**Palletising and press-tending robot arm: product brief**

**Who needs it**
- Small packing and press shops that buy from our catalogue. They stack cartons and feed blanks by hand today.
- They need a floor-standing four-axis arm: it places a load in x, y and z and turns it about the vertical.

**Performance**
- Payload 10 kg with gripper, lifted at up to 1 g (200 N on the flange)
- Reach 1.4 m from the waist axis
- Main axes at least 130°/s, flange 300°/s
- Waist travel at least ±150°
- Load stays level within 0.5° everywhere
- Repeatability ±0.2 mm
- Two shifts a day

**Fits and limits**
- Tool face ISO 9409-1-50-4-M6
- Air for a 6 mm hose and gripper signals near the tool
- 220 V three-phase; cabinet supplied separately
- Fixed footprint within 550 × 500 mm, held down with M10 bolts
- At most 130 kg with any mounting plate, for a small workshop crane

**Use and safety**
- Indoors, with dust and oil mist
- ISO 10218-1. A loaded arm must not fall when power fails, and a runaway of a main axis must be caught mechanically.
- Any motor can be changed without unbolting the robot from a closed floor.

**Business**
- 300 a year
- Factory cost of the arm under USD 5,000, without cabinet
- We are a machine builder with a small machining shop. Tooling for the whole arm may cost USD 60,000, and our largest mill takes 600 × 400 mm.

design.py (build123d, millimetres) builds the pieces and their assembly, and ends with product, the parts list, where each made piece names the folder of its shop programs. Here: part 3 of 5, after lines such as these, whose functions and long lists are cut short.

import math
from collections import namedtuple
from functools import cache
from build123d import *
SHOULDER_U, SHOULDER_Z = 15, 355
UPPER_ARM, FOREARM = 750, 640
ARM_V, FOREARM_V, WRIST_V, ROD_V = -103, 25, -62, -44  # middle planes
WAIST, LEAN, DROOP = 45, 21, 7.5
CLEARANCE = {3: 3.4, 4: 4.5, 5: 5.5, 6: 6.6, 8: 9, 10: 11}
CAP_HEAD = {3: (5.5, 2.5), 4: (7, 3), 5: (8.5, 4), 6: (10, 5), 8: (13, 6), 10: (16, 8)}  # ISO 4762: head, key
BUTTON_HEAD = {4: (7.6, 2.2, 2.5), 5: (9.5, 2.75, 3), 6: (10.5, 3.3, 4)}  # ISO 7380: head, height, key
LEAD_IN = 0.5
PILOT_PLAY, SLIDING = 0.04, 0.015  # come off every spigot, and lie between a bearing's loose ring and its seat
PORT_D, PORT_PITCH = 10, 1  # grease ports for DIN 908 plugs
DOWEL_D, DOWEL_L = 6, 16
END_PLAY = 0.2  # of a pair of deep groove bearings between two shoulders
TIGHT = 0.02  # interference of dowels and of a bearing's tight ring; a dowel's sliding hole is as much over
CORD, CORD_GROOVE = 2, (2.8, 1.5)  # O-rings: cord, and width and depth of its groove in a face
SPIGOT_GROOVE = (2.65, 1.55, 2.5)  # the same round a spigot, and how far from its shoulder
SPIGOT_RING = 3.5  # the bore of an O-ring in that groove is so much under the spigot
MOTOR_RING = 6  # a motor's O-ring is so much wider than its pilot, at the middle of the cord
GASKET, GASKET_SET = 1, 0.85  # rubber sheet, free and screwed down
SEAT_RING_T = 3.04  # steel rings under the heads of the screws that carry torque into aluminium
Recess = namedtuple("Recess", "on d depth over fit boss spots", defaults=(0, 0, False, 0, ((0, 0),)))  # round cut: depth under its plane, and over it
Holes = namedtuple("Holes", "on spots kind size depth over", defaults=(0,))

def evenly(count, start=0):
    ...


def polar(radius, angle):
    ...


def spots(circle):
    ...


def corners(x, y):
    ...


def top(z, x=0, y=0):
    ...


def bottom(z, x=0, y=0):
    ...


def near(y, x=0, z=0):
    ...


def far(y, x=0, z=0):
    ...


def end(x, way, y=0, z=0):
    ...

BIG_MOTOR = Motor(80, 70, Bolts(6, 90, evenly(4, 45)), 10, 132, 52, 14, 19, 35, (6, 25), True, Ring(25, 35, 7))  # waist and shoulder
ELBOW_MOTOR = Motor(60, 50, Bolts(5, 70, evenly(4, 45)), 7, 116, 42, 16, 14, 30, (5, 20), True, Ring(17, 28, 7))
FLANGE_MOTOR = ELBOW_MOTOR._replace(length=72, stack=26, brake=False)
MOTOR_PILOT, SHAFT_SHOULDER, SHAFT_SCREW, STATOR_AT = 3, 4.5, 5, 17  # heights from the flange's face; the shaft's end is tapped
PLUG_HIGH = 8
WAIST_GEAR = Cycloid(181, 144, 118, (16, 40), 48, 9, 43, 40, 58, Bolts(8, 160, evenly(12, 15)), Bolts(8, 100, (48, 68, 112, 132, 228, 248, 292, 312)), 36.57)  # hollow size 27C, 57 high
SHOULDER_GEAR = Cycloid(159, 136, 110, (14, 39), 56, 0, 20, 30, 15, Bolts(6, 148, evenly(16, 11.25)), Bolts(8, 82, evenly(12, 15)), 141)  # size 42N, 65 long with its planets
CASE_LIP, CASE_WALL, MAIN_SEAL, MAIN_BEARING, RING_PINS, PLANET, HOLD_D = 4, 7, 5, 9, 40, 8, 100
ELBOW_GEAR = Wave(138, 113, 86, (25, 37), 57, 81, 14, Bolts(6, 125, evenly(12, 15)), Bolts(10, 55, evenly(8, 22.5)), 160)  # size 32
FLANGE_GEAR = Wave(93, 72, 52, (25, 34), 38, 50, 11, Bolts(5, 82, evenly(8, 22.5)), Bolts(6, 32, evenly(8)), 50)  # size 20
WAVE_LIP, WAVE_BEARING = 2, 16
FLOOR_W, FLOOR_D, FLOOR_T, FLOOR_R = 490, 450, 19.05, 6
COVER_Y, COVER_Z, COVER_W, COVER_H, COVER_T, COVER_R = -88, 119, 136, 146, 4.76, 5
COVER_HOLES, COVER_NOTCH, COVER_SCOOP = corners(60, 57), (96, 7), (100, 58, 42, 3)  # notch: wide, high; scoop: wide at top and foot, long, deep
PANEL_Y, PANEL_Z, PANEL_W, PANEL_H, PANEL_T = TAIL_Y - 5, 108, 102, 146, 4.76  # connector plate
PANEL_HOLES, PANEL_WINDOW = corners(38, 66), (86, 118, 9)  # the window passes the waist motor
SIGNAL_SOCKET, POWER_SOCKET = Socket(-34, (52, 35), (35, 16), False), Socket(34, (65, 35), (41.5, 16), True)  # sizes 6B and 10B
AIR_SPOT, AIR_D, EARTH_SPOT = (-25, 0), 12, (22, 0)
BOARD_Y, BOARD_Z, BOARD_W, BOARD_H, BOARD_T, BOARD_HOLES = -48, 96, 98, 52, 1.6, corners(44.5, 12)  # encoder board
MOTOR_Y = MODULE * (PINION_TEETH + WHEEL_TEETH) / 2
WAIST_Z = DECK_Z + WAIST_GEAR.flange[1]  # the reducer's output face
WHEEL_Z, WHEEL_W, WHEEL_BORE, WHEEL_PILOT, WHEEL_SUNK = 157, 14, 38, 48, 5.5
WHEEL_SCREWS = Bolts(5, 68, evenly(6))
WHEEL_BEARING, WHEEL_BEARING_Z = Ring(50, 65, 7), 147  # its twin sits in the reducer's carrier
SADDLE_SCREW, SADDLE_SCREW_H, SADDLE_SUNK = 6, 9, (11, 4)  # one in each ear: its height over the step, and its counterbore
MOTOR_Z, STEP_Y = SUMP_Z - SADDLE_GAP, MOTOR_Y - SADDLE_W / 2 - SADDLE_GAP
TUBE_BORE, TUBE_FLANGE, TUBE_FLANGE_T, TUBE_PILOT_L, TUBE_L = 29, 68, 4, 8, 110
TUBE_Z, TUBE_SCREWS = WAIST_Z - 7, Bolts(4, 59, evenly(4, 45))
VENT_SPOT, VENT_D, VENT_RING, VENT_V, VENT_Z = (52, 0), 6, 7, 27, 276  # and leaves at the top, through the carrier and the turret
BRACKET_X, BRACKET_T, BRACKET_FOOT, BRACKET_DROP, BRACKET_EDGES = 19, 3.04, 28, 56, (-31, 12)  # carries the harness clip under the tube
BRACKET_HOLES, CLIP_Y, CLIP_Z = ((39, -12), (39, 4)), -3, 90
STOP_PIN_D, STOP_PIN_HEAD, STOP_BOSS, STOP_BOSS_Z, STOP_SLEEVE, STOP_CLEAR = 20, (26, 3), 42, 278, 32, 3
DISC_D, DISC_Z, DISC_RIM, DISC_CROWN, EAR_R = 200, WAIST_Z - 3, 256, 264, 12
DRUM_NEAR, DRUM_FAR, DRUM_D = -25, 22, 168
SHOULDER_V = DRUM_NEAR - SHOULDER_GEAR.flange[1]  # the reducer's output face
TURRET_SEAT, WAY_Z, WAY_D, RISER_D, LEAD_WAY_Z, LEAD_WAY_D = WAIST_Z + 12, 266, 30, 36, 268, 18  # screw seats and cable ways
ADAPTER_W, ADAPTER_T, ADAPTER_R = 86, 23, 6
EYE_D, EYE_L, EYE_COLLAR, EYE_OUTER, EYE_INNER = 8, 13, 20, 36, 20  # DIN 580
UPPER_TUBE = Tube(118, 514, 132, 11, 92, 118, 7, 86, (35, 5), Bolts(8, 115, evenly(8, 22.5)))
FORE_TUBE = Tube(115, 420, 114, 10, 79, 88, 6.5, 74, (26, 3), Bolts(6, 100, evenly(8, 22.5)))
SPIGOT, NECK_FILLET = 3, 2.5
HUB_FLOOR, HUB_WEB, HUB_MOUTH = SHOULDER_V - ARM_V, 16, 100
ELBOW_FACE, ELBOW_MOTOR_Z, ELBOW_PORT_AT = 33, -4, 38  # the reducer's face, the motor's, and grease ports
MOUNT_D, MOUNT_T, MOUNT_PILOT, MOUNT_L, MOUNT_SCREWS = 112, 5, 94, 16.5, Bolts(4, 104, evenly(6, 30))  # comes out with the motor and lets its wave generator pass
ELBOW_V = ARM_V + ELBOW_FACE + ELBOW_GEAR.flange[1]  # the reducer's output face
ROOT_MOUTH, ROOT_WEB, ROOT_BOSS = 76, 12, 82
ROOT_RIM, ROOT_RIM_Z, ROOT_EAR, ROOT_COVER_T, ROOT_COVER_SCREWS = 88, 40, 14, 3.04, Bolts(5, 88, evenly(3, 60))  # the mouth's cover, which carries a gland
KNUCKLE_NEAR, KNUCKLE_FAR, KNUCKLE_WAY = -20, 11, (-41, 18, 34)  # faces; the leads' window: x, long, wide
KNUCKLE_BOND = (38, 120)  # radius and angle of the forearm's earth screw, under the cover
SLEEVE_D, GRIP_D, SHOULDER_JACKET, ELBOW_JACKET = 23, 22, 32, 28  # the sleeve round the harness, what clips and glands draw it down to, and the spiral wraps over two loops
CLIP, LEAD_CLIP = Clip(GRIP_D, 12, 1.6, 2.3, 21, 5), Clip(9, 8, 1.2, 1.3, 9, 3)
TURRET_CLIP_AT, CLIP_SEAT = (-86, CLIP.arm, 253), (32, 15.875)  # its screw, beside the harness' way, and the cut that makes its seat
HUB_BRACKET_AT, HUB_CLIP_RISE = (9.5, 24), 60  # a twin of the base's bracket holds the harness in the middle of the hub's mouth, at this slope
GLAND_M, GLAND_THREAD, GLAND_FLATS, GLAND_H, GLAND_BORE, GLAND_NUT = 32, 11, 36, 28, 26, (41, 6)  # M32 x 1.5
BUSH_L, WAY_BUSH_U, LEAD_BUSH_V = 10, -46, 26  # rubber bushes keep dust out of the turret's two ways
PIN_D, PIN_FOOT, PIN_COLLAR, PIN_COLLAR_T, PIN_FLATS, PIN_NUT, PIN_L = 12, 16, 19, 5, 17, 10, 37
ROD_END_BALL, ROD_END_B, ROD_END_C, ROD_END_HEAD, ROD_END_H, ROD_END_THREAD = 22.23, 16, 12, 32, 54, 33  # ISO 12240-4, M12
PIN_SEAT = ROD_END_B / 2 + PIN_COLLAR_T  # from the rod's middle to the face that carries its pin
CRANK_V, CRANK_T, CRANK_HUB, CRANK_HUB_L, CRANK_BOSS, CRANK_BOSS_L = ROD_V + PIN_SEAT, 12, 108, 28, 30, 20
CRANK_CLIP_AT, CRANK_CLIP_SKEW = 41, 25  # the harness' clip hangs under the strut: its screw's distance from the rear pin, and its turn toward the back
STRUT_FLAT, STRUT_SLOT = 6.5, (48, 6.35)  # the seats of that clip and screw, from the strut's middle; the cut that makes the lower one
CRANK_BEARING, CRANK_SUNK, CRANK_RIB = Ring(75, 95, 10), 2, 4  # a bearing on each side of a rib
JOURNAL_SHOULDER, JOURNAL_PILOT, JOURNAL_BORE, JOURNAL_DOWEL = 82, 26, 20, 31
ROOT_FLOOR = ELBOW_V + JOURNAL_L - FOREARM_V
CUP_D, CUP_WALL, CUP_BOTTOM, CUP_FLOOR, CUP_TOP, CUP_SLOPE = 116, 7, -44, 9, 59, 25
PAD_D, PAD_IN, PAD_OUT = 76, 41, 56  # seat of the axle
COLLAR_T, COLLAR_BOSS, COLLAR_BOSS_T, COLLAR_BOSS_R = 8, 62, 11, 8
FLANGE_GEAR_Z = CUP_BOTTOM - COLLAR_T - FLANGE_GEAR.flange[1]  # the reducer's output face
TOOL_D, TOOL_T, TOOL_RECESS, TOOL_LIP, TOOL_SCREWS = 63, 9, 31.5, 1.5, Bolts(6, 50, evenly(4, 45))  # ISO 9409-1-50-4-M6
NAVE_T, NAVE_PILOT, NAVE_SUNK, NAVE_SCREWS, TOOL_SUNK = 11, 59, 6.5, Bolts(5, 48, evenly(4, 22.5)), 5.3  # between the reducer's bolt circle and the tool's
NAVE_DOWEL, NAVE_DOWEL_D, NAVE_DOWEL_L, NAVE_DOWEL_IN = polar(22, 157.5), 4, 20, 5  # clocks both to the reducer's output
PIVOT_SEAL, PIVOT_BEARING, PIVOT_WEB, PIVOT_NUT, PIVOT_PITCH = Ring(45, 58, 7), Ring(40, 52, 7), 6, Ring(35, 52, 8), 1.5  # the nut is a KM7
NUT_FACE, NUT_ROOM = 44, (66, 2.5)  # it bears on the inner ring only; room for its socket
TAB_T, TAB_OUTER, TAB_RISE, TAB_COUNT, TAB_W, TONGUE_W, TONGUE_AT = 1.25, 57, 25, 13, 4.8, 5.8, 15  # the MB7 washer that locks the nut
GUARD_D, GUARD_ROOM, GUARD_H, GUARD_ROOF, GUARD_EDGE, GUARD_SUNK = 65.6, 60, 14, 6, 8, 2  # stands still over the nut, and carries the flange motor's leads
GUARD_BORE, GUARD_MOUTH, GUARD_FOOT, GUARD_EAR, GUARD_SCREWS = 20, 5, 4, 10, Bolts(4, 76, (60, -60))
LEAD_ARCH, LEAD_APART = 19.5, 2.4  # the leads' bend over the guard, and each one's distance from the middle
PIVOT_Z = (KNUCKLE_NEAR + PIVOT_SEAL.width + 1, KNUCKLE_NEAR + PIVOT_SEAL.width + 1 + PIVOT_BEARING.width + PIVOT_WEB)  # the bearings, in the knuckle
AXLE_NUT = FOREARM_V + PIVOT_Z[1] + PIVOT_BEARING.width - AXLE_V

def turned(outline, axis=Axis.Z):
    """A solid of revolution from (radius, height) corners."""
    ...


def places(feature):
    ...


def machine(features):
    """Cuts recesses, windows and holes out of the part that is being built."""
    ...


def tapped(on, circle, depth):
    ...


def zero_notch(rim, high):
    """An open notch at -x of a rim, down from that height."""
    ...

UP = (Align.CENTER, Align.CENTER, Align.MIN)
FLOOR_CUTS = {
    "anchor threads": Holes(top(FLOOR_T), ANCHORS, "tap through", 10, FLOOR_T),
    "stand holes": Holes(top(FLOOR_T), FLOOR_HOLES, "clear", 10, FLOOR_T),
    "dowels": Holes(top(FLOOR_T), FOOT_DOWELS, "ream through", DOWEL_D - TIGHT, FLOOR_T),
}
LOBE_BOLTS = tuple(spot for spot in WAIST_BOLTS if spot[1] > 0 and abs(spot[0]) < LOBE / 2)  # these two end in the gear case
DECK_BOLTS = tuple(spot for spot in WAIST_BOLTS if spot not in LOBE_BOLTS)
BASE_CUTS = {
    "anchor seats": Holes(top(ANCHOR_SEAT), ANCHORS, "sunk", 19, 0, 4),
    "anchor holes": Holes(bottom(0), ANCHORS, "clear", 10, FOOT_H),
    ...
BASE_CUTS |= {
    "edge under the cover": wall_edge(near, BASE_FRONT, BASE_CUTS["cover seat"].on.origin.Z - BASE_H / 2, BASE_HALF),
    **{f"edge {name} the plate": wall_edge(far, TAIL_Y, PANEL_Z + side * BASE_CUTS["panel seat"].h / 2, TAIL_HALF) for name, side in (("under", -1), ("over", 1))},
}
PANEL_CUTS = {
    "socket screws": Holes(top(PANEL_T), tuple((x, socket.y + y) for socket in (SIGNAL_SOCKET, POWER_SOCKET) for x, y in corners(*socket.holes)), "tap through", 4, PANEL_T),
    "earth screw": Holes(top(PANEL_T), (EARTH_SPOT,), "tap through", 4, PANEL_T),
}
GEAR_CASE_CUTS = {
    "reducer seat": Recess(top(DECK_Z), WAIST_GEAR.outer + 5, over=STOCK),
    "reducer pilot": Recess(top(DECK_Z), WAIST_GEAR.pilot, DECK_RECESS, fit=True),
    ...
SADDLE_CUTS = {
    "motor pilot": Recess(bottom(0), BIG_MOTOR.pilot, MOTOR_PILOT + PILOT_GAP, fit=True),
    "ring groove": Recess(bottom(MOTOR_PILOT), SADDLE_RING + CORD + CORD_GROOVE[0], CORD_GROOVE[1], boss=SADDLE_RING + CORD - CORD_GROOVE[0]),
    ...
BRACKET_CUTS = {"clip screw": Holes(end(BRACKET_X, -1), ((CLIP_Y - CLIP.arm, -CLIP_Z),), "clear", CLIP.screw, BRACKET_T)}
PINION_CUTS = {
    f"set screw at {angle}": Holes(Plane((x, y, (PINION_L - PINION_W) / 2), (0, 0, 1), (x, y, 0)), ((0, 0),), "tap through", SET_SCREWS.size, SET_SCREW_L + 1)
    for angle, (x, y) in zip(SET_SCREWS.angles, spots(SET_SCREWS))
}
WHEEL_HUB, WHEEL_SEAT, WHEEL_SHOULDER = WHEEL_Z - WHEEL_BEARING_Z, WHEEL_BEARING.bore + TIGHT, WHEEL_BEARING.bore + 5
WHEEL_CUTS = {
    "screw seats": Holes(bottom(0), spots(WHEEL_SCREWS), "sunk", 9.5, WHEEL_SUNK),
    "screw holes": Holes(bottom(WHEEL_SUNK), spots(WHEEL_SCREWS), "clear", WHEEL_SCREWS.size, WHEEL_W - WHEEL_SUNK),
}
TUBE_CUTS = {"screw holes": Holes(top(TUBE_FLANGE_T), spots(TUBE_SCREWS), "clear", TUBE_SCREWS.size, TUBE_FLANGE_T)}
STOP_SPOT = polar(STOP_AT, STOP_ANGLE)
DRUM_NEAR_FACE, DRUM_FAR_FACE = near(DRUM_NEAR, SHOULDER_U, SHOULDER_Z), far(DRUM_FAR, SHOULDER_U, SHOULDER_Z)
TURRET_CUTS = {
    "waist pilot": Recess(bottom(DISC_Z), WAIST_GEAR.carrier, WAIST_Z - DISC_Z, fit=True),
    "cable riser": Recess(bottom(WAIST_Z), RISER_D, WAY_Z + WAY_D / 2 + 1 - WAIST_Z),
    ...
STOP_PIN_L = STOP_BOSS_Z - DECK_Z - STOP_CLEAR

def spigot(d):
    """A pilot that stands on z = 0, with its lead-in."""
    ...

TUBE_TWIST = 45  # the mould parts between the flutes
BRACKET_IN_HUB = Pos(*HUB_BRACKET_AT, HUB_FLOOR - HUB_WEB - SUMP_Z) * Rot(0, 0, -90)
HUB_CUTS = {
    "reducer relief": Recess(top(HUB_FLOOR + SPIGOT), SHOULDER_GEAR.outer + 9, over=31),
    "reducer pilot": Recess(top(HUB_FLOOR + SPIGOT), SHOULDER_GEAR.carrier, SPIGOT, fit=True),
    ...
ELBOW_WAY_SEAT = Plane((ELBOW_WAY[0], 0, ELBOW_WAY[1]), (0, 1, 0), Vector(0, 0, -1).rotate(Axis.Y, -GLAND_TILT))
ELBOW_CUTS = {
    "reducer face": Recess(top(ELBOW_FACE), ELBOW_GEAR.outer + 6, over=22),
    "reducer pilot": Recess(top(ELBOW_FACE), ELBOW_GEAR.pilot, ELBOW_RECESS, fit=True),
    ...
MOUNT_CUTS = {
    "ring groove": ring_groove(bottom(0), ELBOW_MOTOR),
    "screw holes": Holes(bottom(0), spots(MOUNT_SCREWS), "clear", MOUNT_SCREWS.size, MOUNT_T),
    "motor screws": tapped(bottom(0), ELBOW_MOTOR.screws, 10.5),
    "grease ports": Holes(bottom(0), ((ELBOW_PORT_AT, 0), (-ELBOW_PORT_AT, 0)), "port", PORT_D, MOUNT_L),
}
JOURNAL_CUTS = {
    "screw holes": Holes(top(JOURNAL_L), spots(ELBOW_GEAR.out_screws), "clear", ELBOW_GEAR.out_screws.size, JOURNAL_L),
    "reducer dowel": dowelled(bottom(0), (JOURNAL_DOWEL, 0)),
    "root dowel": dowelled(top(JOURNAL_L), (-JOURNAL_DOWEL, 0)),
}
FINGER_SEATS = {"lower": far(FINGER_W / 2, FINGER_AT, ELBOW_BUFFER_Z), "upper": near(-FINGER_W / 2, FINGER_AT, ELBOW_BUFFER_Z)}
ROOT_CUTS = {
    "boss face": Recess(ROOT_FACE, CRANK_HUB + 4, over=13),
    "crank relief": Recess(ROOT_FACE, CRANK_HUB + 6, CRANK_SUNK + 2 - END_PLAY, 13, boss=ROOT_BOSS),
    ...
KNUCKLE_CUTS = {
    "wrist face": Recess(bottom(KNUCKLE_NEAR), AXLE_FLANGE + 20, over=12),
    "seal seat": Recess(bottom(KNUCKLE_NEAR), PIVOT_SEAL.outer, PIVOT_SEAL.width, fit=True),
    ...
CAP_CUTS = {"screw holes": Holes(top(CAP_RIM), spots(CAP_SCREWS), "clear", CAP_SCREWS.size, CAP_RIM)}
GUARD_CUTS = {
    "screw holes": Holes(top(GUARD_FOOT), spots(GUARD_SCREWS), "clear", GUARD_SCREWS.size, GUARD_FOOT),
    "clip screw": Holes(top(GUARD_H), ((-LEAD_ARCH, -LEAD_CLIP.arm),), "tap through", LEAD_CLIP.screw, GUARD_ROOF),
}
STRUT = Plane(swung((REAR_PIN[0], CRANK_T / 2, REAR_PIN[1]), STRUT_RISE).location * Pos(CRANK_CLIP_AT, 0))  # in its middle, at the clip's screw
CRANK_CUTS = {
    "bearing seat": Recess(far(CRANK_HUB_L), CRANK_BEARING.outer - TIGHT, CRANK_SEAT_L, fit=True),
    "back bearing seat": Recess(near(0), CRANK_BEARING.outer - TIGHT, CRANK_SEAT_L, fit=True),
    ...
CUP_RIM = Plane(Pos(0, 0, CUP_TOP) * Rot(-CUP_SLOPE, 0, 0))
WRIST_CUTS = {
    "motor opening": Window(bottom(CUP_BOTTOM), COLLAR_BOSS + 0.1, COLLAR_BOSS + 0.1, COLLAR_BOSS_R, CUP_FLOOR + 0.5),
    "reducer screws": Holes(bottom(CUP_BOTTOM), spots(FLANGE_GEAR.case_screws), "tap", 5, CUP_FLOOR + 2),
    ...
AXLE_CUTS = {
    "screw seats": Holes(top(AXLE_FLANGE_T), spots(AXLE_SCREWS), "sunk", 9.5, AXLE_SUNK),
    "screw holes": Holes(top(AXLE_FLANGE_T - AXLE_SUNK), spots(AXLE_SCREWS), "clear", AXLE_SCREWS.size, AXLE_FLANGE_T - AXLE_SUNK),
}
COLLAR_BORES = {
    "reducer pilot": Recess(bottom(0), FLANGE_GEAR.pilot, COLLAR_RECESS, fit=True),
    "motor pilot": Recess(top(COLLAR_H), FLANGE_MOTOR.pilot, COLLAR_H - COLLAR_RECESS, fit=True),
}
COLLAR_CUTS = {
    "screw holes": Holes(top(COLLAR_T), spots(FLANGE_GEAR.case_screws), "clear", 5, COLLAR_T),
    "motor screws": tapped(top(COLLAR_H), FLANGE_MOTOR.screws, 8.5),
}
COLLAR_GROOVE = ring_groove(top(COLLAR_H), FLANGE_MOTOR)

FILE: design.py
COLLAR_NOTCH = zero_notch(FLANGE_GEAR.outer, COLLAR_T)


def make_wrist_collar():
    with BuildPart() as collar:
        Cylinder(FLANGE_GEAR.outer / 2, COLLAR_T, align=UP)
        with BuildSketch(top(COLLAR_T)):
            RectangleRounded(COLLAR_BOSS, COLLAR_BOSS, COLLAR_BOSS_R)
        extrude(amount=COLLAR_BOSS_T)
        machine({**COLLAR_BORES, **COLLAR_CUTS, "ring groove": COLLAR_GROOVE, "zero notch": COLLAR_NOTCH})
    return collar.part


NAVE_CUTS = {
    "screw seats": Holes(top(NAVE_T), spots(FLANGE_GEAR.out_screws), "sunk", 11, NAVE_SUNK),
    "screw holes": Holes(top(NAVE_T - NAVE_SUNK), spots(FLANGE_GEAR.out_screws), "clear", FLANGE_GEAR.out_screws.size, NAVE_T - NAVE_SUNK),
    "flange screws": tapped(top(NAVE_T), NAVE_SCREWS, 7.5),
    "dowel": Holes(top(NAVE_T), (NAVE_DOWEL,), "ream through", NAVE_DOWEL_D + TIGHT, NAVE_T),
}
NAVE_BORE, NAVE_SPIGOT = 10, TOOL_LIP + 0.2


def make_flange_nave():
    """z = 0 lies on the reducer's output, and the tool flange sits on top."""
    with BuildPart() as nave:
        with BuildSketch(top(-TOOL_LIP)):
            Circle(TOOL_D / 2)
        extrude(amount=NAVE_T + TOOL_LIP - NAVE_SPIGOT)
        Cylinder((NAVE_PILOT - PILOT_PLAY) / 2, NAVE_T, align=UP)
        chamfer(nave.edges().group_by(Axis.Z)[-1], LEAD_IN)
        Hole(NAVE_BORE / 2)
        machine({"reducer pilot": Recess(bottom(-TOOL_LIP), FLANGE_GEAR.output, TOOL_LIP, fit=True), **NAVE_CUTS})
    return nave.part


TOOL_CUTS = {
    "tool screws": Holes(top(TOOL_T), spots(TOOL_SCREWS), "tap through", TOOL_SCREWS.size, TOOL_T),
    "tool dowel": Holes(top(TOOL_T), ((TOOL_SCREWS.across / 2, 0),), "ream through", DOWEL_D, TOOL_T),
    "screw seats": Holes(top(TOOL_T), spots(NAVE_SCREWS), "sunk", 9.5, TOOL_SUNK),
    "screw holes": Holes(top(TOOL_T - TOOL_SUNK), spots(NAVE_SCREWS), "clear", NAVE_SCREWS.size, TOOL_T - TOOL_SUNK),
    "nave dowel": Holes(top(TOOL_T), (NAVE_DOWEL,), "ream through", NAVE_DOWEL_D + TIGHT, TOOL_T),
}
TOOL_NOTCH = zero_notch(TOOL_D, TOOL_T)

def make_tool_flange():
    """z = 0 lies on the nave, and the tool's face is on top."""
    with BuildPart() as flange:
        with BuildSketch(top(-TOOL_LIP)):
            Circle(TOOL_D / 2)
        extrude(amount=TOOL_T + TOOL_LIP)
        chamfer(flange.edges().group_by(Axis.Z)[-1], 2 * LEAD_IN)
        machine({
            "nave pilot": Recess(bottom(-TOOL_LIP), NAVE_PILOT, TOOL_LIP, fit=True),
            "tool pilot": Recess(top(TOOL_T), TOOL_RECESS, TOOL_T, fit=True),
            "zero notch": TOOL_NOTCH,
            **TOOL_CUTS,
        })
    return flange.part


# ================================================================ bought: servo motors
def annulus(bore, outer, z0, z1):
    return turned([(bore / 2, z0), (outer / 2, z0), (outer / 2, z1), (bore / 2, z1)])


def motor_section(motor, inset=0):
    """A square frame whose corners are channelled for the screws."""
    room = CAP_HEAD[motor.screws.size][0] / 2 + 1
    with BuildSketch() as section:
        Rectangle(motor.frame - 2 * inset, motor.frame - 2 * inset)
        with Locations(*corners(*[motor.screws.across / 8**0.5 - room + 15] * 2)):
            RectangleRounded(30, 30, room, mode=Mode.SUBTRACT)
        chamfer([v for v in section.vertices() if max(abs(v.X), abs(v.Y)) > motor.frame / 2 - inset - 0.01], 2)
    return section.sketch


def motor_shield(motor):
    """Where the rear bearing's shield begins."""
    return -(STATOR_AT + motor.stack + 3)


MOTOR_BEARING_W = 8


def make_motor_housing(motor):
    back, shield, journal = motor.cap - motor.length, motor_shield(motor), motor.seal.bore
    with BuildPart() as housing:
        with BuildSketch():
            Rectangle(motor.frame, motor.frame)
            chamfer(vertices(), 0.04 * motor.frame)
        extrude(amount=-motor.flange)
        extrude(motor_section(motor), amount=back)
        add(spigot(motor.pilot))
        add(annulus(0, motor.frame - 8, shield, 3 - STATOR_AT), mode=Mode.SUBTRACT)
        add(annulus(0, motor.frame - 8, back - 1, shield - MOTOR_BEARING_W), mode=Mode.SUBTRACT)
        add(annulus(0, 1.8 * journal, back - 1, -5), mode=Mode.SUBTRACT)
        add(annulus(0, motor.seal.outer, MOTOR_PILOT - motor.seal.width, MOTOR_PILOT), mode=Mode.SUBTRACT)
        Hole(journal / 2 + 0.3)
        machine({"screw holes": Holes(top(0), spots(motor.screws), "clear", motor.screws.size, motor.flange)})
    return housing.part


def make_motor_stator(motor):
    outer, bore, low, high = motor.frame / 2 - 4, 0.27 * motor.frame, -STATOR_AT - motor.stack, -STATOR_AT
    return turned([(bore + 2, low), (outer - 2, low), (outer - 2, low + 6), (outer, low + 6), (outer, high - 6), (outer - 2, high - 6), (outer - 2, high), (bore + 2, high), (bore + 2, high - 6), (bore, high - 6), (bore, low + 6), (bore + 2, low + 6)])


def key_seat(motor):
    """The key's plane: its underside's middle, on the shaft's +x side."""
    return Plane((motor.shaft / 2 - (motor.key[0] + 1) / 2, 0, motor.reach - 2 - motor.key[1] / 2), (0, 0, 1), (1, 0, 0))


def make_key(motor):
    with BuildPart() as key:
        with BuildSketch():
            SlotOverall(motor.key[1], motor.key[0])
        extrude(amount=motor.key[0])
    return key.part


def make_motor_rotor(motor):
    with BuildPart() as rotor:
        Cylinder(motor.shaft / 2, motor.reach, align=UP)
        chamfer(rotor.edges().group_by(Axis.Z)[-1], LEAD_IN)
        add(annulus(0, motor.seal.bore, motor.cap - motor.length - 3, SHAFT_SHOULDER))
        add(annulus(0, 0.54 * motor.frame - 1, -STATOR_AT - motor.stack + 6, -STATOR_AT - 6))  # magnets
        add(key_seat(motor) * make_key(motor), mode=Mode.SUBTRACT)
        machine({"end thread": Holes(top(motor.reach), ((0, 0),), "tap through", SHAFT_SCREW, 15)})
    return rotor.part


def make_motor_bearing(motor):
    return annulus(motor.seal.bore + 0.1, 1.8 * motor.seal.bore, -MOTOR_BEARING_W, 0)


def make_motor_brake(motor):
    """Coil, armature and friction plate, behind the rear shield."""
    front, back, bore, outer = motor_shield(motor) - MOTOR_BEARING_W, motor.cap - motor.length + 2, motor.seal.bore / 2 + 0.5, motor.frame / 2 - 6
    return turned([(bore + 10, front), (outer, front), (outer, front - 3), (outer - 3, front - 3), (outer - 3, front - 7), (outer, front - 7), (outer, back), (bore, back), (bore, front - 3), (bore + 10, front - 3)])


def motor_plugs(motor):
    """Middles of the power plug and the encoder's, on the -y side."""
    y = -motor.frame / 2 - PLUG_HIGH / 2
    return Vector(8, y, motor.cap - motor.length + 16), Vector(-8, y, motor.cap / 2 - motor.length)


def make_motor_encoder(motor):
    """The end cap with the encoder in it, and both keyed plugs."""
    back, (power, feedback) = motor.cap - motor.length, motor_plugs(motor)
    with BuildPart() as cap:
        extrude(Pos(0, 0, back) * motor_section(motor, 0.5), amount=-motor.cap)
        chamfer(cap.edges().group_by(Axis.Z)[0], 1)
        add(annulus(0, motor.frame - 12, 3 - motor.length, back), mode=Mode.SUBTRACT)
        add(annulus(0, 35, 3 - motor.length, back - 4))
        with Locations(feedback + (0, 0.5, 0)):
            Box(16, PLUG_HIGH + 1, motor.cap - 4)
        with Locations(power - (0, 0, 4)):
            Box(16, PLUG_HIGH, 32)
    return cap.part


def shaft_hub(motor, outer):
    """A hub with a keyway and a closed end, as it sits on a motor's shaft."""
    with BuildPart() as hub:
        add(annulus(CLEARANCE[SHAFT_SCREW], outer, SHAFT_SHOULDER, motor.reach + 3.5))
        add(annulus(0, motor.shaft, 0, motor.reach + 0.5), mode=Mode.SUBTRACT)
        Box(motor.shaft / 2 + (motor.key[0] - 0.4) / 2, motor.key[0], motor.reach + 0.5, align=(Align.MIN, Align.CENTER, Align.MIN), mode=Mode.SUBTRACT)
    return hub.part


# ================================================================ bought: cycloidal reducers. Spur teeth and the discs' orbit are left undrawn
DISCS_AT = CASE_LIP + MAIN_SEAL + MAIN_BEARING


def case_bore(gear):
    return gear.pilot / 2 - CASE_WALL


def reducer_case(gear, lip, inside):
    """A flanged case with its screw holes and the groove of its O-ring; inside: its bore, from the back to the front."""
    (front, back), pilot, groove = gear.flange, (gear.pilot - PILOT_PLAY) / 2, gear.pilot - CASE_WALL
    with BuildPart() as case:
        add(turned([(pilot - 1, -lip), (pilot, -lip - 1), (pilot, -front), (gear.outer / 2, -front), (gear.outer / 2, -back), (pilot, -back), (pilot, LEAD_IN - gear.back), (pilot - LEAD_IN, -gear.back), *inside]))
        machine({
            "screw holes": Holes(top(-front), spots(gear.case_screws), "clear", gear.case_screws.size, back - front),
            "O-ring groove": Recess(bottom(-gear.back), groove + CORD_GROOVE[0], CORD_GROOVE[1], boss=groove - CORD_GROOVE[0]),
        })
    return case.part


def make_cycloid_case(gear):
    bore, rear = case_bore(gear), MAIN_BEARING - gear.back
    with BuildPart() as case:
        add(reducer_case(gear, CASE_LIP, [(bore, -gear.back), (bore, rear), (bore - 2, rear), (bore - 2, -DISCS_AT), (bore, -DISCS_AT), (bore, -CASE_LIP)]))
        with BuildSketch(top(rear)):
            with PolarLocations(bore - 2, RING_PINS):
                Circle(1.8)
        extrude(amount=-DISCS_AT - rear)
    return case.part


def cranks(gear):
    return [polar(gear.crank, angle) for angle in evenly(3, 90)]


def posts(gear):
    return [polar(gear.crank + 2, angle) for angle in evenly(3, 30)]


def make_cycloid_carrier(gear, dowel):
    race, rear, bore = case_bore(gear) - 8, MAIN_BEARING - gear.back, gear.bore / 2
    pilot, back = (gear.carrier - PILOT_PLAY) / 2, -gear.back - gear.hold
    with BuildPart() as carrier:
        add(turned([(0, 0), (pilot - LEAD_IN, 0), (pilot, -LEAD_IN), (pilot, MAIN_BEARING - DISCS_AT), (race, MAIN_BEARING - DISCS_AT), (race, -DISCS_AT), (0, -DISCS_AT)]))
        add(annulus(gear.bore, 2 * race, -gear.back, rear))
        add(annulus(gear.bore, HOLD_D, back, rear))
        with BuildSketch(top(rear)):
            with Locations(*posts(gear)):
                Circle(8)
        extrude(amount=-DISCS_AT - rear)
        machine({
            "crank bores": Holes(bottom(back), [(x, -y) for x, y in cranks(gear)], "sunk", 10, 4 - back - DISCS_AT),
            "output screws": Holes(top(0), spots(gear.out_screws), "tap through", gear.out_screws.size, 15.5),
            "dowel": Holes(top(0), (dowel,), "sunk", DOWEL_D, DOWEL_L / 2),
        })
        if gear is WAIST_GEAR:
            machine({
                "tube recess": Recess(top(0), TUBE_FLANGE + 2, WAIST_Z - TUBE_Z),
                "hollow": Recess(top(TUBE_Z - WAIST_Z), 2 * bore, DISCS_AT, fit=True),
                "tube screws": Holes(top(TUBE_Z - WAIST_Z), spots(TUBE_SCREWS), "tap through", TUBE_SCREWS.size, 8),
                "vent": Holes(top(0), (VENT_SPOT,), "sunk", VENT_D - 1, DISCS_AT),
                "input bearing seat": Recess(bottom(back), WHEEL_BEARING.outer + SLIDING, WHEEL_BEARING.width + END_PLAY),
                "inner ring relief": Recess(bottom(back), WHEEL_BEARING.outer - 5, WHEEL_BEARING.width + 1),
            })
    return carrier.part


def disc_width(gear):
    return (gear.back - MAIN_BEARING - DISCS_AT) / 2 - 0.8


def make_cycloid_disc(gear):
    """One lobe fewer than there are pins."""
    crest, lobes = case_bore(gear) - 4, RING_PINS - 1
    rim = [polar(crest - 2 * (k // 2 % 2 if k % 2 == 0 else 0.5), 90 * k / lobes - 90 / lobes) for k in range(1, 4 * lobes + 2)]
    with BuildPart() as disc:
        with BuildSketch():
            add(Face(Wire([Edge.make_three_point_arc(*rim[k : k + 3]) for k in range(0, 4 * lobes, 2)])))
            Circle(gear.bore / 2 + 1.5, mode=Mode.SUBTRACT)
            with Locations(*cranks(gear), *posts(gear)):
                Circle(10, mode=Mode.SUBTRACT)
        extrude(amount=disc_width(gear))
    return disc.part


def make_cycloid_crank(gear):
    """A crankshaft with its two eccentrics on needle rollers, and its planet gear."""
    rear, planet, back = MAIN_BEARING - gear.back, gear.crank - gear.sun / 2 - 0.2, -gear.back - gear.hold - 1
    return turned([(0, 4 - DISCS_AT), (5, 4 - DISCS_AT), (5, -DISCS_AT), (10, -DISCS_AT), (10, rear), (5, rear), (5, back), (planet, back), (planet, back - PLANET), (0, back - PLANET)])


def make_main_bearing(gear):
    """An angular-contact bearing's outer ring, with its row of balls drawn as a ring."""
    bore = case_bore(gear)
    with BuildPart() as bearing:
        with BuildSketch(Plane.XZ):
            Polygon((bore, 0), (bore, MAIN_BEARING), (bore - 2, MAIN_BEARING), (bore - 4, 0), align=None)
            with Locations((bore - 4.95, MAIN_BEARING / 2)):
                Circle(3)
        revolve(axis=Axis.Z)
    return bearing.part


WHEEL_TOP, INPUT_BEARING_Z = WHEEL_Z + WHEEL_W - WAIST_Z, -WAIST_GEAR.back - WAIST_GEAR.hold


def make_input_sleeve():
    """The waist reducer's hollow input, with its upper bearing's seat, its sun gear and the flange for the centre gear."""
    bore, outer, sun, back = WHEEL_BORE / 2, WHEEL_PILOT / 2 - 0.02, WAIST_GEAR.sun / 2, INPUT_BEARING_Z - 1
    seat, shoulder, tip = WHEEL_BEARING.bore / 2, WHEEL_SHOULDER / 2, INPUT_BEARING_Z + WHEEL_BEARING.width
    with BuildPart() as sleeve:
        add(turned([(bore, tip), (seat, tip), (seat, INPUT_BEARING_Z), (shoulder, INPUT_BEARING_Z), (shoulder, back), (sun, back), (sun, back - PLANET), (outer, back - PLANET), (outer, WHEEL_TOP + 8), (40, WHEEL_TOP + 8), (40, WHEEL_TOP), (outer, WHEEL_TOP), (outer, WHEEL_TOP - 2.5), (bore, WHEEL_TOP - 2.5)]))
        machine({"screws": Holes(bottom(WHEEL_TOP), spots(WHEEL_SCREWS), "tap through", WHEEL_SCREWS.size, 8)})
    return sleeve.part


INPUT_L = DRUM_FAR + ADAPTER_T - SHOULDER_V - SHOULDER_GEAR.back


def make_input_gear():
    with BuildPart() as gear:
        add(shaft_hub(BIG_MOTOR, 30))
        add(annulus(CLEARANCE[SHAFT_SCREW], SHOULDER_GEAR.sun, BIG_MOTOR.reach + 3, INPUT_L))
    return gear.part


# ================================================================ bought: strain wave reducers, teeth undrawn
WAVE_BOSS, ROLLER = WAVE_LIP + WAVE_BEARING, 4.5


def make_wave_case(gear):
    bore, spline, race = gear.output / 2 + 1, gear.spline / 2 + 0.2, -WAVE_LIP - WAVE_BEARING / 2
    teeth = gear.cam + 2 - gear.back
    return reducer_case(gear, WAVE_LIP, [(spline, -gear.back), (spline, teeth), (bore + 1, teeth), (bore + 1, -WAVE_BOSS), (bore, -WAVE_BOSS), (bore, race - ROLLER + 0.5), (bore + ROLLER - 0.5, race), (bore, race + ROLLER - 0.5), (bore, -WAVE_LIP)])


def make_wave_rollers(gear):
    """The crossed rollers of the output bearing, drawn as a ring."""
    middle, race, half = gear.output / 2 + 0.5, -WAVE_LIP - WAVE_BEARING / 2, ROLLER - 0.05
    return turned([(middle - half, race), (middle, race - half), (middle + half, race), (middle, race + half)])


def make_wave_output(gear):
    outer, race = (gear.output - PILOT_PLAY) / 2, -WAVE_LIP - WAVE_BEARING / 2
    with BuildPart() as output:
        add(turned([(0, 0), (outer - LEAD_IN, 0), (outer, -LEAD_IN), (outer, race + ROLLER - 0.5), (outer - ROLLER + 0.5, race), (outer, race - ROLLER + 0.5), (outer, -WAVE_BOSS), (6, -WAVE_BOSS), (6, -13), (0, -13)]))
        machine({"screws": Holes(top(0), spots(gear.out_screws), "tap through", gear.out_screws.size, gear.out_screws.size + 6)})
        if gear is ELBOW_GEAR:
            machine({"pilot": Recess(top(0), JOURNAL_PILOT, SPIGOT + 0.5, fit=True), "dowel": Holes(top(0), ((JOURNAL_DOWEL, 0),), "sunk", DOWEL_D + TIGHT, DOWEL_L / 2 + 1)})
        else:
            machine({"dowel": Holes(top(0), (NAVE_DOWEL,), "sunk", NAVE_DOWEL_D, NAVE_DOWEL_IN)})
    return output.part


def make_flexspline(gear):
    outer, rim = gear.spline / 2, 0.5 - gear.back
    boss = max(16, 0.55 * outer)
    return turned([(12.5, -WAVE_BOSS), (boss, -WAVE_BOSS), (boss, -WAVE_BOSS - 2), (outer - 0.5, -WAVE_BOSS - 2), (outer - 0.5, rim + gear.cam), (outer, rim + gear.cam), (outer, rim), (outer - 1.3, rim), (outer - 1.3, -WAVE_BOSS - 3), (12.5, -WAVE_BOSS - 3)])


def make_wave_generator(gear, motor, wall):
    """Hub, cam and its thin ball bearing, on the motor's shaft; wall: from the motor's face to the reducer's back."""
    outer, low, high = gear.spline / 2 - 1.4, wall + 1, wall + gear.cam - 1
    with BuildPart() as generator:
        add(shaft_hub(motor, 23))
        add(turned([(11, low + 2), (outer - 7, low + 2), (outer - 7, low), (outer, low), (outer, high), (outer - 7, high), (outer - 7, high - 2), (11, high - 2)]))
    return generator.part


# ================================================================ bought: standard parts
def bearing_ring(ring, outer):
    """The outer ring with its row of balls drawn as a ring, or the inner one."""
    middle, wide = (ring.bore + ring.outer) / 4, (ring.outer - ring.bore) / 2
    with BuildPart() as solid:
        with BuildSketch(Plane.XZ):
            with Locations((middle + (0.325 if outer else -0.325) * wide, ring.width / 2)):
                Rectangle(0.35 * wide, ring.width)
            chamfer(vertices(), 0.3)
            with Locations((middle, ring.width / 2)):
                Circle(0.25 * wide + (0 if outer else 0.04), mode=Mode.ADD if outer else Mode.SUBTRACT)
        revolve(axis=Axis.Z)
    return solid.part


def make_lip_seal(ring):
    """DIN 3760 A: the air side lies on z = 0."""
    r, h, w = ring.bore / 2, (ring.outer - ring.bore) / 2, ring.width
    case = [(0.93, 0), (1, 0.1), (1, 0.9), (0.93, 1), (0.76, 1), (0.72, 0.95), (0.72, 0.28)]
    lip = [(0.3, 0.28), (0.25, 0.42), (0.3, 0.56), (0.4, 0.66), (0.36, 0.88), (0.3, 0.95), (0.23, 0.95), (0, 0.72), (0.205, 0.28), (0.22, 0)]
    return turned([(r + a * h, b * w) for a, b in case] + [(r + a * w, b * w) for a, b in lip])


def make_o_ring(bore):
    with BuildPart() as ring:
        Torus((bore + CORD) / 2, CORD / 2)
    return ring.part


def hexagon(flats, z0, z1):
    with BuildPart() as prism:
        with BuildSketch(top(z0)):
            RegularPolygon(flats / 2, 6, major_radius=False)
        extrude(amount=z1 - z0)
    return prism.part


def shank(d, length):
    return [(0, -length), (0.425 * d, -length), (d / 2, 0.075 * d - length), (d / 2, 0)]


@cache
def make_cap_screw(d, length):
    head, key = CAP_HEAD[d]
    with BuildPart() as screw:
        add(turned([*shank(d, length), (head / 2, 0), (head / 2, 0.9 * d), (head / 2 - 0.09 * d, d), (0, d)]))
        add(hexagon(key, 0.45 * d, d), mode=Mode.SUBTRACT)
    return screw.part


@cache
def make_button_screw(d, length):
    head, high, key = BUTTON_HEAD[d]
    with BuildPart() as screw:
        add(turned([*shank(d, length), (head / 2, 0), (head / 2, 0.15 * high), (0.45 * head, 0.4 * high), (0.34 * head, 0.78 * high), (0.21 * head, high), (0, high)]))
        add(hexagon(key, 0.35 * high, high), mode=Mode.SUBTRACT)
    return screw.part


def make_set_screw(d, length):
    """ISO 4026."""
    with BuildPart() as screw:
        add(turned([*shank(d, length), (0, 0)]))
        add(hexagon(d / 2, -0.4 * d, 0), mode=Mode.SUBTRACT)
    return screw.part


def make_nut(d, flats, high, collar=0):
    """ISO 4035, or ISO 7040 with the collar of its nylon insert."""
    with BuildPart() as nut:
        add(hexagon(flats, 0, high))
        add(turned([(0, 0), (flats / 2, 0), (0.6 * flats, 0.08 * flats), (0.6 * flats, high - 0.08 * flats), (flats / 2, high), (0, high)]), mode=Mode.INTERSECT)
        if collar:
            add(turned([(0, high), (flats / 2 - 0.5, high), (0.4 * flats, high + collar), (0, high + collar)]))
        Hole(d / 2)
    return nut.part


def make_dowel(d=DOWEL_D, long=DOWEL_L):
    r, edge = d / 2, d / 10
    return turned([(0, 0), (r - edge, 0), (r, edge), (r, long - edge), (r - edge, long), (0, long)])


def make_locknut():
    """DIN 981: a slotted bearing locknut, bevelled on the side that bears."""
    bore, outer, high = PIVOT_NUT
    with BuildPart() as nut:
        add(turned([(bore / 2, 0), (NUT_FACE / 2, 0), (outer / 2, 2.3), (outer / 2, high), (bore / 2, high)]))
        with PolarLocations(outer / 2, 4):
            Box(4, 5, high, align=UP, mode=Mode.SUBTRACT)
    return nut.part


def make_tab_washer():
    """DIN 5406: its tongue lies at +x, and the tab across from it is bent into a slot of the nut."""
    root, slot = NUT_FACE / 2, PIVOT_NUT.outer / 2 - 1.9
    rise = lambda r: (r - root) * math.tan(math.radians(TAB_RISE))
    free = [(root - 1, 0), (root, 0), (TAB_OUTER / 2, rise(TAB_OUTER / 2)), (TAB_OUTER / 2, rise(TAB_OUTER / 2) + TAB_T), (root, TAB_T), (root - 1, TAB_T)]
    bent = [*free[:2], (slot + TAB_T, rise(slot + TAB_T)), (slot + TAB_T, 6), (slot, 6), (slot, rise(slot) + TAB_T), *free[-2:]]
    with BuildPart() as washer:
        add(annulus(PIVOT_NUT.bore + 0.1, NUT_FACE, 0, TAB_T))
        with Locations((TONGUE_AT, 0, 0)):
            Box(4, TONGUE_W, TAB_T, align=(Align.MIN, Align.CENTER, Align.MIN))
        for k, angle in enumerate(evenly(TAB_COUNT, 180)):
            with BuildSketch(Plane.XZ.rotated((0, 0, angle))):
                Polygon(*(free if k else bent), align=None)
            extrude(amount=TAB_W / 2, both=True)
    return washer.part


def make_grease_plug():
    with BuildPart() as plug:
        add(turned([*shank(PORT_D, 8), (7, 0), (7, 2.5), (6.5, 3), (0, 3)]))
        add(hexagon(5, -2, 3), mode=Mode.SUBTRACT)
    return plug.part


def make_buffer(buffer):
    r = buffer.d / 2
    return turned([*shank(buffer.stud, buffer.stud_long), (r, 0), (r, buffer.long - 1.5), (r - 1.5, buffer.long), (0, buffer.long)])


def make_stop_sleeve():
    return annulus(STOP_PIN_D - 0.4, STOP_SLEEVE, 1 - STOP_PIN_L, DISC_Z - STOP_BOSS_Z - 1)


def make_cable_bush(bore, hole):
    """Rubber, a little larger than its hole."""
    neck, rim = bore / 2, hole / 2 + 0.3
    return turned([(neck, 0), (rim - 1, 0), (rim, 1), (rim, BUSH_L), (neck, BUSH_L)])


def make_clip(size):
    """A P-clip: it lies on z = 0, the harness runs along y, and the screw is at +x."""
    with BuildPart() as clip:
        with BuildSketch(near(0)):
            Rectangle(size.arm + size.screw + 1, size.thick, align=(Align.MIN, Align.MIN))
            with Locations((0, size.d / 2 + size.skin)):
                Circle(size.d / 2 + size.skin - 0.1)
                Circle(size.d / 2, mode=Mode.SUBTRACT)
        extrude(amount=size.wide / 2, both=True)
        with Locations((size.arm, 0)):
            Hole(CLEARANCE[size.screw] / 2)
    return clip.part


def make_cable_gland():
    """Body and cap nut as one, with the collet and its seal drawn shut; z = 0 lies on the seat."""
    cap, bore, grip = GLAND_FLATS / 2 - 0.5, GLAND_BORE / 2, GRIP_D / 2
    with BuildPart() as gland:
        add(turned([(0, -GLAND_THREAD), (GLAND_M / 2 - 1, -GLAND_THREAD), (GLAND_M / 2, 1 - GLAND_THREAD), (GLAND_M / 2, 8), (cap, 8), (cap, GLAND_H - 5), (cap - 3, GLAND_H), (0, GLAND_H)]))
        add(hexagon(GLAND_FLATS, 0, 5))
        add(hexagon(GLAND_FLATS, 8, 19))
        add(turned([(0, -GLAND_THREAD), (bore, -GLAND_THREAD), (bore, 12), (grip, 16), (grip, GLAND_H - 4), (bore, GLAND_H), (0, GLAND_H)]), mode=Mode.SUBTRACT)
    return gland.part


LUG_T, LUG_REACH, LUG_BARREL, LOCK_WASHER_T = 0.8, 12, 5, 0.5


def make_earth_lug():
    """A ring terminal whose barrel points along -x."""
    with BuildPart() as lug:
        with BuildSketch():
            Circle(4)
            Rectangle(LUG_REACH, 4, align=(Align.MAX, Align.CENTER))
            Circle(4.3 / 2, mode=Mode.SUBTRACT)
        extrude(amount=LUG_T)
        with BuildSketch(end(-LUG_REACH, 1, 0, 2.2)):
            Circle(2.1)
        extrude(amount=LUG_BARREL)
    return lug.part


def make_lifting_eye():
    wire = (EYE_OUTER - EYE_INNER) / 2
    with BuildPart() as eye:
        add(turned([*shank(EYE_D, EYE_L), (EYE_COLLAR / 2, 0), (EYE_COLLAR / 2, 2.7), (0.28 * wire, 6), (0, 6)]))
        with Locations(near(0, 0, EYE_OUTER / 2)):
            Torus((EYE_OUTER - wire) / 2, wire / 2)
    return eye.part


def make_rod_end():
    """The ball's centre is the origin, its bore runs along y, and the stud points down."""
    with BuildPart() as eye:
        with Locations(near(0)):
            Cylinder(ROD_END_HEAD / 2, ROD_END_C)
        fillet(eye.edges().filter_by(GeomType.CIRCLE), 1.8)
        add(turned([(0, -ROD_END_H), (5, -ROD_END_H), (PIN_D / 2, 1 - ROD_END_H), (PIN_D / 2, ROD_END_THREAD - ROD_END_H), (5.5, -13), (0, -13)]))
        Sphere(ROD_END_BALL / 2 + 0.03, mode=Mode.SUBTRACT)
    return eye.part


def make_rod_end_ball():
    with BuildPart() as ball:
        Sphere(ROD_END_BALL / 2)
        Box(ROD_END_BALL + 1, ROD_END_BALL + 1, ROD_END_B, mode=Mode.INTERSECT)
        Hole(PIN_D / 2)
    return ball.part


SOCKET_FLANGE, SOCKET_BACK = 5.5, 20


def make_socket(socket):
    """A bulkhead housing with its contact insert and locking lever; z = 0 lies on the plate, and the lever is at +y."""
    long, wide = socket.cutout
    with BuildPart() as housing:
        with BuildSketch():
            RectangleRounded(2 * socket.holes[0] + 10, 43, 4)
            with Locations(*corners(*socket.holes)):
                Circle(CLEARANCE[4] / 2, mode=Mode.SUBTRACT)
        extrude(amount=SOCKET_FLANGE)
        with BuildSketch():
            RectangleRounded(long + 6, wide + 6, 5)
        extrude(amount=28)
        with BuildSketch(top(28)):
            RectangleRounded(long, wide, 3)
            if socket.male:
                with Locations((-long / 4, 0), (0, 0)), GridLocations(1, 9, 1, 3):
                    Circle(2, mode=Mode.SUBTRACT)
                with Locations((long / 4, 0)), GridLocations(4.5, 6, 3, 4):
                    Circle(0.8, mode=Mode.SUBTRACT)
            else:
                RectangleRounded(long - 8, wide - 8, 2, mode=Mode.SUBTRACT)
        extrude(amount=-14, mode=Mode.SUBTRACT)
        if not socket.male:
            with BuildSketch(top(28)):
                with GridLocations(6, 5.5, 6, 4):
                    Rectangle(2.4, 2.4)
            extrude(amount=-6, mode=Mode.SUBTRACT)
        with BuildSketch():
            RectangleRounded(long - 4, wide - 2, 2)
        extrude(amount=-SOCKET_BACK)
        with BuildSketch(top(17)):  # the lever
            with Locations((0, 10)):
                RectangleRounded(long + 11, 32, 3)
            RectangleRounded(long + 6, 45, 1, mode=Mode.SUBTRACT)
        extrude(amount=8)
    return housing.part


def make_push_in(thread, back):
    """A push-in fitting for 6 mm hose; back: how far it reaches behind its seat."""
    with BuildPart() as fitting:
        add(turned([*shank(thread, back), (6, 0), (6, 12), (4.5, 12), (4.5, 13), (5.5, 13), (5.5, 15), (0, 15)]))
        add(hexagon(14, 0, 5))
        Hole(3)
    return fitting.part


def make_tool_socket():
    with BuildPart() as socket:
        add(turned([*shank(PORT_D, 8), (5, 0), (5, 13), (4, 13), (4, 6), (0, 6)]))
        add(hexagon(14, 0, 4))
    return socket.part


# ================================================================ where everything stands
BASE = Pos(0, 0, FLOOR_T)
TURRET = BASE * Rot(0, 0, WAIST - 90)


def link(u, v, z, rise):
    """A link's frame: x along it, risen so far above level, and z along its axis."""
    return TURRET * Pos(u, v, z) * Rot(-90, 0, 0) * Rot(0, 0, -rise)


def frame(place, plane):
    return place * plane.location


def on(place, feature, lift=0):
    """The spots of a feature, lifted off its plane."""
    return [place * spot * Pos(0, 0, lift) for spot in places(feature)]


def way(place, x=0, y=0, z=1):
    return [round(c, 5) for c in (place * Pos(x, y, z)).position - place.position]


def at(place, x=0, y=0, z=0):
    return [round(c, 3) for c in (place * Pos(x, y, z)).position]


ELBOW_U, ELBOW_Z = (a + b for a, b in zip((SHOULDER_U, SHOULDER_Z), polar(UPPER_ARM, 90 + LEAN)))
PIVOT_U, PIVOT_H = (a + b for a, b in zip((ELBOW_U, ELBOW_Z), polar(FOREARM, -DROOP)))
HUB = link(SHOULDER_U, ARM_V, SHOULDER_Z, 90 + LEAN)
ELBOW = HUB * Pos(UPPER_ARM, 0, 0)
ROOT = link(ELBOW_U, FOREARM_V, ELBOW_Z, -DROOP)
KNUCKLE = ROOT * Pos(FOREARM, 0, 0)
WRIST = TURRET * Pos(PIVOT_U, WRIST_V, PIVOT_H)
CRANK = TURRET * Pos(ELBOW_U, CRANK_V, ELBOW_Z)
COVER, PANEL, BOARD = (frame(BASE, plane) for plane in (near(COVER_Y - GASKET_SET, 0, COVER_Z), far(PANEL_Y + GASKET_SET, 0, PANEL_Z), near(BOARD_Y, 0, BOARD_Z)))

WAIST_CASE, WAIST_OUT, WAIST_IN = BASE * Pos(0, 0, WAIST_Z), TURRET * Pos(0, 0, WAIST_Z), BASE * Location((0, 0, WAIST_Z), -90)
SHOULDER_CASE, SHOULDER_OUT = frame(TURRET, near(SHOULDER_V, SHOULDER_U, SHOULDER_Z)), frame(HUB, bottom(HUB_FLOOR))
ELBOW_CASE, ELBOW_OUT = ELBOW * Pos(0, 0, ELBOW_V - ARM_V), ROOT * Pos(0, 0, ELBOW_V - FOREARM_V)
FLANGE_CASE = frame(WRIST, bottom(FLANGE_GEAR_Z))
TOOL = FLANGE_CASE * Pos(0, 0, NAVE_T)
WAIST_SERVO = BASE * Pos(0, MOTOR_Y, MOTOR_Z)
SHOULDER_SERVO = frame(TURRET, near(DRUM_FAR + ADAPTER_T, SHOULDER_U, SHOULDER_Z))
ELBOW_SERVO = ELBOW * Pos(0, 0, ELBOW_MOTOR_Z)
FLANGE_SERVO = frame(WRIST, bottom(CUP_BOTTOM + COLLAR_BOSS_T)) * Rot(0, 0, 90)  # its plugs face forward, where the cup is widest
WAIST_ROTOR = WAIST_SERVO * Rot(0, 0, -90)
PINION = WAIST_ROTOR * Pos(0, 0, SHAFT_SHOULDER)
PINION_SCREWS = [frame(PINION, hole.on) for hole in PINION_CUTS.values()]
WHEEL = WAIST_IN * Pos(0, 0, WHEEL_Z - WAIST_Z)
TUBE = TURRET * Pos(0, 0, TUBE_Z)
ADAPTER = frame(TURRET, DRUM_FAR_FACE)
UPPER, FORE = (place * Pos(tube.start, 0, 0) * Rot(-TUBE_TWIST, 0, 0) for place, tube in ((HUB, UPPER_TUBE), (ROOT, FORE_TUBE)))
AXLE, CAP, LID = frame(WRIST, far(PAD_OUT)), KNUCKLE * Pos(0, 0, KNUCKLE_FAR), frame(WRIST, CUP_RIM)
COLLAR = WRIST * Pos(0, 0, CUP_BOTTOM - COLLAR_T)
CRANK_BEARINGS = [frame(CRANK, far(CRANK_SUNK + k * (CRANK_BEARING.width + CRANK_RIB))) for k in range(2)]
PIVOT_BEARINGS = [KNUCKLE * Pos(0, 0, z) for z in PIVOT_Z]
PINS = [*on(TURRET, TURRET_CUTS["pin thread"]), *reversed(on(CRANK, CRANK_CUTS["pin threads"])), *on(WRIST, WRIST_CUTS["pin thread"])]  # anchor, crank's rear and front, horn
BALLS = [pin * Pos(0, 0, PIN_SEAT) for pin in PINS]
ROD_ENDS = [Plane(BALLS[a].position, way(TURRET, 0, 1, 0), BALLS[a].position - BALLS[b].position).location * Rot(0, 0, 90) for a, b in ((0, 1), (1, 0), (2, 3), (3, 2))]
STOP_PIN = TURRET * Pos(*STOP_SPOT, STOP_BOSS_Z)
BUFFERS = [*on(TURRET, TURRET_CUTS["front buffer thread"]), *on(TURRET, TURRET_CUTS["rear buffer thread"])]
ELBOW_BUFFERS = [frame(ROOT, seat) for seat in FINGER_SEATS.values()]
GREASE_PLUGS = [*on(BASE, GEAR_CASE_CUTS["grease inlet"]), *on(TURRET, TURRET_CUTS["grease outlet"]), *on(TURRET, TURRET_CUTS["grease ports"]), *on(ELBOW_SERVO, MOUNT_CUTS["grease ports"])]

DOWELS = [
    *on(BASE, BASE_CUTS["dowels"], -DOWEL_L / 2),
    *on(TURRET, TURRET_CUTS["waist dowel slot"], -DOWEL_L / 2),
    *on(HUB, HUB_CUTS["reducer dowel slot"], -DOWEL_L / 2),
    *[spot for place, cuts in ((HUB, HUB_CUTS), (ELBOW, ELBOW_CUTS), (ROOT, ROOT_CUTS), (KNUCKLE, KNUCKLE_CUTS)) for spot in on(place, cuts["tube dowel"], -DOWEL_L / 2)],
    *on(Location(), FLOOR_CUTS["dowels"], -DOWEL_L / 2),
    *[spot for side in ("reducer", "root") for spot in on(ELBOW_OUT, JOURNAL_CUTS[f"{side} dowel"], -DOWEL_L / 2)],
]
SIGNAL_INLET, POWER_INLET = PANEL * Pos(0, SIGNAL_SOCKET.y, PANEL_T) * Rot(0, 0, 180), PANEL * Pos(0, POWER_SOCKET.y, PANEL_T)
AIR_INLET = PANEL * Pos(*AIR_SPOT, PANEL_T)
EARTH = frame(PANEL, bottom(0, *EARTH_SPOT))
BONDS = [*[place * Rot(0, 0, turn) for place, turn in zip(on(BASE, BASE_CUTS["earth screws"]), (-45, -135))], on(KNUCKLE, KNUCKLE_CUTS["earth screw"])[0] * Rot(0, 0, KNUCKLE_BOND[1] - 80)]
LUGS = [place * Pos(0, 0, LOCK_WASHER_T) for place in (EARTH, EARTH * Pos(0, 0, LUG_T) * Rot(0, 0, 90), *BONDS)]
HUB_BRACKET, ROOT_COVER = HUB * BRACKET_IN_HUB, ROOT * Pos(0, 0, ROOT_RIM_Z)
BASE_CLIP = BASE * Plane((BRACKET_X + BRACKET_T, CLIP_Y, CLIP_Z), (0, -1, 0), (1, 0, 0)).location
TURRET_CLIP = TURRET * Location(TURRET_CLIP_AT, 90) * Pos(-CLIP.arm, 0, 0)
HUB_CLIP = on(HUB_BRACKET, BRACKET_CUTS["clip screw"])[0] * Rot(0, 0, -90 - HUB_CLIP_RISE) * Pos(-CLIP.arm, 0, 0)
CRANK_CLIP = frame(frame(CRANK, STRUT), far(STRUT_FLAT)) * Rot(0, 0, 180 - CRANK_CLIP_SKEW) * Pos(-CLIP.arm, 0, 0)
GLANDS = [frame(ELBOW, ELBOW_WAY_SEAT), ROOT_COVER * Pos(0, 0, ROOT_COVER_T)]
CLIP_NUTS = [*[frame(place, bottom(-BRACKET_T, CLIP.arm)) for place in (BASE_CLIP, HUB_CLIP)], CRANK_CLIP * Pos(CLIP.arm, 0, CLIP.thick)]
TAB_WASHER = AXLE * Location((0, 0, AXLE_NUT), 90)
GUARD_CLIP = CAP * Location((-LEAD_ARCH, 0, GUARD_H), -90)
LEAD_BUSH = frame(TURRET, far(LEAD_BUSH_V, 0, LEAD_WAY_Z))
AIR_OUTLET, TOOL_SOCKET = on(KNUCKLE, KNUCKLE_CUTS["outlets"])


def case_heads(place, gear):
    return [place * Pos(x, y, -gear.flange[0]) for x, y in spots(gear.case_screws)]


def motor_heads(place, motor):
    return [frame(place, bottom(-motor.flange, x, y)) for x, y in spots(motor.screws)]


def case_ring(place, gear):
    return place * Pos(0, 0, CORD_GROOVE[1] / 2 - 0.05 - gear.back)


def motor_ring(place):
    return place * Pos(0, 0, CORD_GROOVE[1] / 2)


def spigot_ring(place, shoulder, gap=SPIGOT_GROOVE[2]):
    return frame(place, shoulder.offset(gap + SPIGOT_GROOVE[0] / 2))


BIG_RING, SMALL_RING = (motor.pilot + MOTOR_RING - CORD for motor in (BIG_MOTOR, ELBOW_MOTOR))  # bores of O-rings
TUBE_RING, MOUNT_RING = (d - SPIGOT_RING for d in (WAIST_GEAR.bore, MOUNT_PILOT))


Screws = namedtuple("Screws", "size length body heads button", defaults=(False,))
SCREWS = {
    "Anchor screw": Screws(10, 35, "base", on(BASE, BASE_CUTS["anchor seats"])),
    "Cover screw": Screws(5, 12, "base", [COVER * Pos(x, y, COVER_T) for x, y in COVER_HOLES]),
    "Plate screw": Screws(4, 12, "base", [PANEL * Pos(x, y, PANEL_T) for x, y in PANEL_HOLES]),
    "Socket screw": Screws(4, 10, "base", on(PANEL, PANEL_CUTS["socket screws"], SOCKET_FLANGE)),
    "Bracket screw": Screws(4, 10, "base", on(BASE, GEAR_CASE_CUTS["bracket screws"], BRACKET_T)),
    "Clip screw": Screws(CLIP.screw, 12, "base", [BASE_CLIP * Pos(CLIP.arm, 0, CLIP.thick)]),
    "Earth screw": Screws(4, 12, "base", on(PANEL, PANEL_CUTS["earth screw"])),
    "Base bond screw": Screws(4, 8, "base", [lug * Pos(0, 0, LUG_T) for lug in LUGS[2:4]]),
    "Board screw": Screws(3, 8, "base", on(BASE, BASE_CUTS["board screws"], BOARD_T)),
    "Waist motor screw": Screws(6, 20, "base", motor_heads(WAIST_SERVO, BIG_MOTOR)),
    "Saddle screw": Screws(SADDLE_SCREW, 16, "base", on(WAIST_SERVO, SADDLE_CUTS["screw holes"])),
    "Centre gear screw": Screws(5, 16, "centre gear", on(WHEEL, WHEEL_CUTS["screw holes"])),
    "Waist case screw": Screws(8, 50, "base", [WAIST_CASE * Pos(x, y, -WAIST_GEAR.flange[0]) for x, y in DECK_BOLTS]),
    "Lobe screw": Screws(8, 35, "base", [WAIST_CASE * Pos(x, y, -WAIST_GEAR.flange[0]) for x, y in LOBE_BOLTS]),
    "Cable tube screw": Screws(4, 10, "turret", on(TUBE, TUBE_CUTS["screw holes"]), True),
    "Turret screw": Screws(8, 25, "turret", on(TURRET, TURRET_CUTS["waist screw seats"])),
    "Turret clip screw": Screws(CLIP.screw, 10, "turret", on(TURRET, TURRET_CUTS["clip screw"], CLIP.thick)),
    "Shoulder case screw": Screws(6, 35, "turret", case_heads(SHOULDER_CASE, SHOULDER_GEAR)),
    "Shoulder motor screw": Screws(6, 45, "turret", motor_heads(SHOULDER_SERVO, BIG_MOTOR)),
    "Input gear screw": Screws(SHAFT_SCREW, 30, "shoulder rotor", [SHOULDER_SERVO * Pos(0, 0, INPUT_L)]),
    "Hub screw": Screws(8, 30, "upper arm", [SHOULDER_OUT * Pos(x, y, HUB_WEB + SEAT_RING_T) for x, y in spots(SHOULDER_GEAR.out_screws)]),
    "Hub bracket screw": Screws(4, 10, "upper arm", on(HUB, HUB_CUTS["bracket screws"], BRACKET_T)),
    "Hub clip screw": Screws(CLIP.screw, 12, "upper arm", [HUB_CLIP * Pos(CLIP.arm, 0, CLIP.thick)]),
    "Lower flange screw": Screws(8, 25, "upper arm", on(HUB, HUB_CUTS["tube screws"], UPPER_TUBE.thick)),
    "Upper flange screw": Screws(8, 25, "upper arm", on(ELBOW, ELBOW_CUTS["tube screws"], UPPER_TUBE.thick)),
    "Elbow case screw": Screws(6, 25, "upper arm", case_heads(ELBOW_CASE, ELBOW_GEAR)),
    "Mount screw": Screws(MOUNT_SCREWS.size, 10, "upper arm", on(ELBOW_SERVO, MOUNT_CUTS["screw holes"])),
    "Elbow motor screw": Screws(5, 16, "upper arm", motor_heads(ELBOW_SERVO, ELBOW_MOTOR)),
    "Elbow cam screw": Screws(SHAFT_SCREW, 14, "elbow rotor", [ELBOW_SERVO * Pos(0, 0, ELBOW_MOTOR.reach + 3.5)]),
    "Crank clip screw": Screws(CLIP.screw, 25, "crank", on(CRANK, CRANK_CUTS["clip screw"])),
    "Root screw": Screws(10, 60, "forearm", [ROOT * Pos(x, y, ROOT_FLOOR + ROOT_WEB + SEAT_RING_T) for x, y in spots(ELBOW_GEAR.out_screws)]),
    "Root cover screw": Screws(ROOT_COVER_SCREWS.size, 12, "forearm", on(ROOT, ROOT_CUTS["cover screws"], ROOT_COVER_T)),
    "Root flange screw": Screws(6, 20, "forearm", on(ROOT, ROOT_CUTS["tube screws"], FORE_TUBE.thick)),
    "Knuckle flange screw": Screws(6, 20, "forearm", on(KNUCKLE, KNUCKLE_CUTS["tube screws"], FORE_TUBE.thick)),
    "Forearm bond screw": Screws(4, 8, "forearm", [LUGS[4] * Pos(0, 0, LUG_T)]),
    "Guard screw": Screws(GUARD_SCREWS.size, 12, "forearm", on(CAP, GUARD_CUTS["screw holes"]), True),
    "Lead clip screw": Screws(LEAD_CLIP.screw, 6, "forearm", on(CAP, GUARD_CUTS["clip screw"], LEAD_CLIP.thick)),
    "Knuckle cover screw": Screws(4, 12, "forearm", on(CAP, CAP_CUTS["screw holes"]), True),
    "Axle screw": Screws(5, 14, "wrist", on(AXLE, AXLE_CUTS["screw holes"])),
    "Flange case screw": Screws(5, 25, "wrist", case_heads(FLANGE_CASE, FLANGE_GEAR)),
    "Flange motor screw": Screws(5, 14, "wrist", motor_heads(FLANGE_SERVO, FLANGE_MOTOR)),
    "Flange cam screw": Screws(SHAFT_SCREW, 14, "flange rotor", [FLANGE_SERVO * Pos(0, 0, FLANGE_MOTOR.reach + 3.5)]),
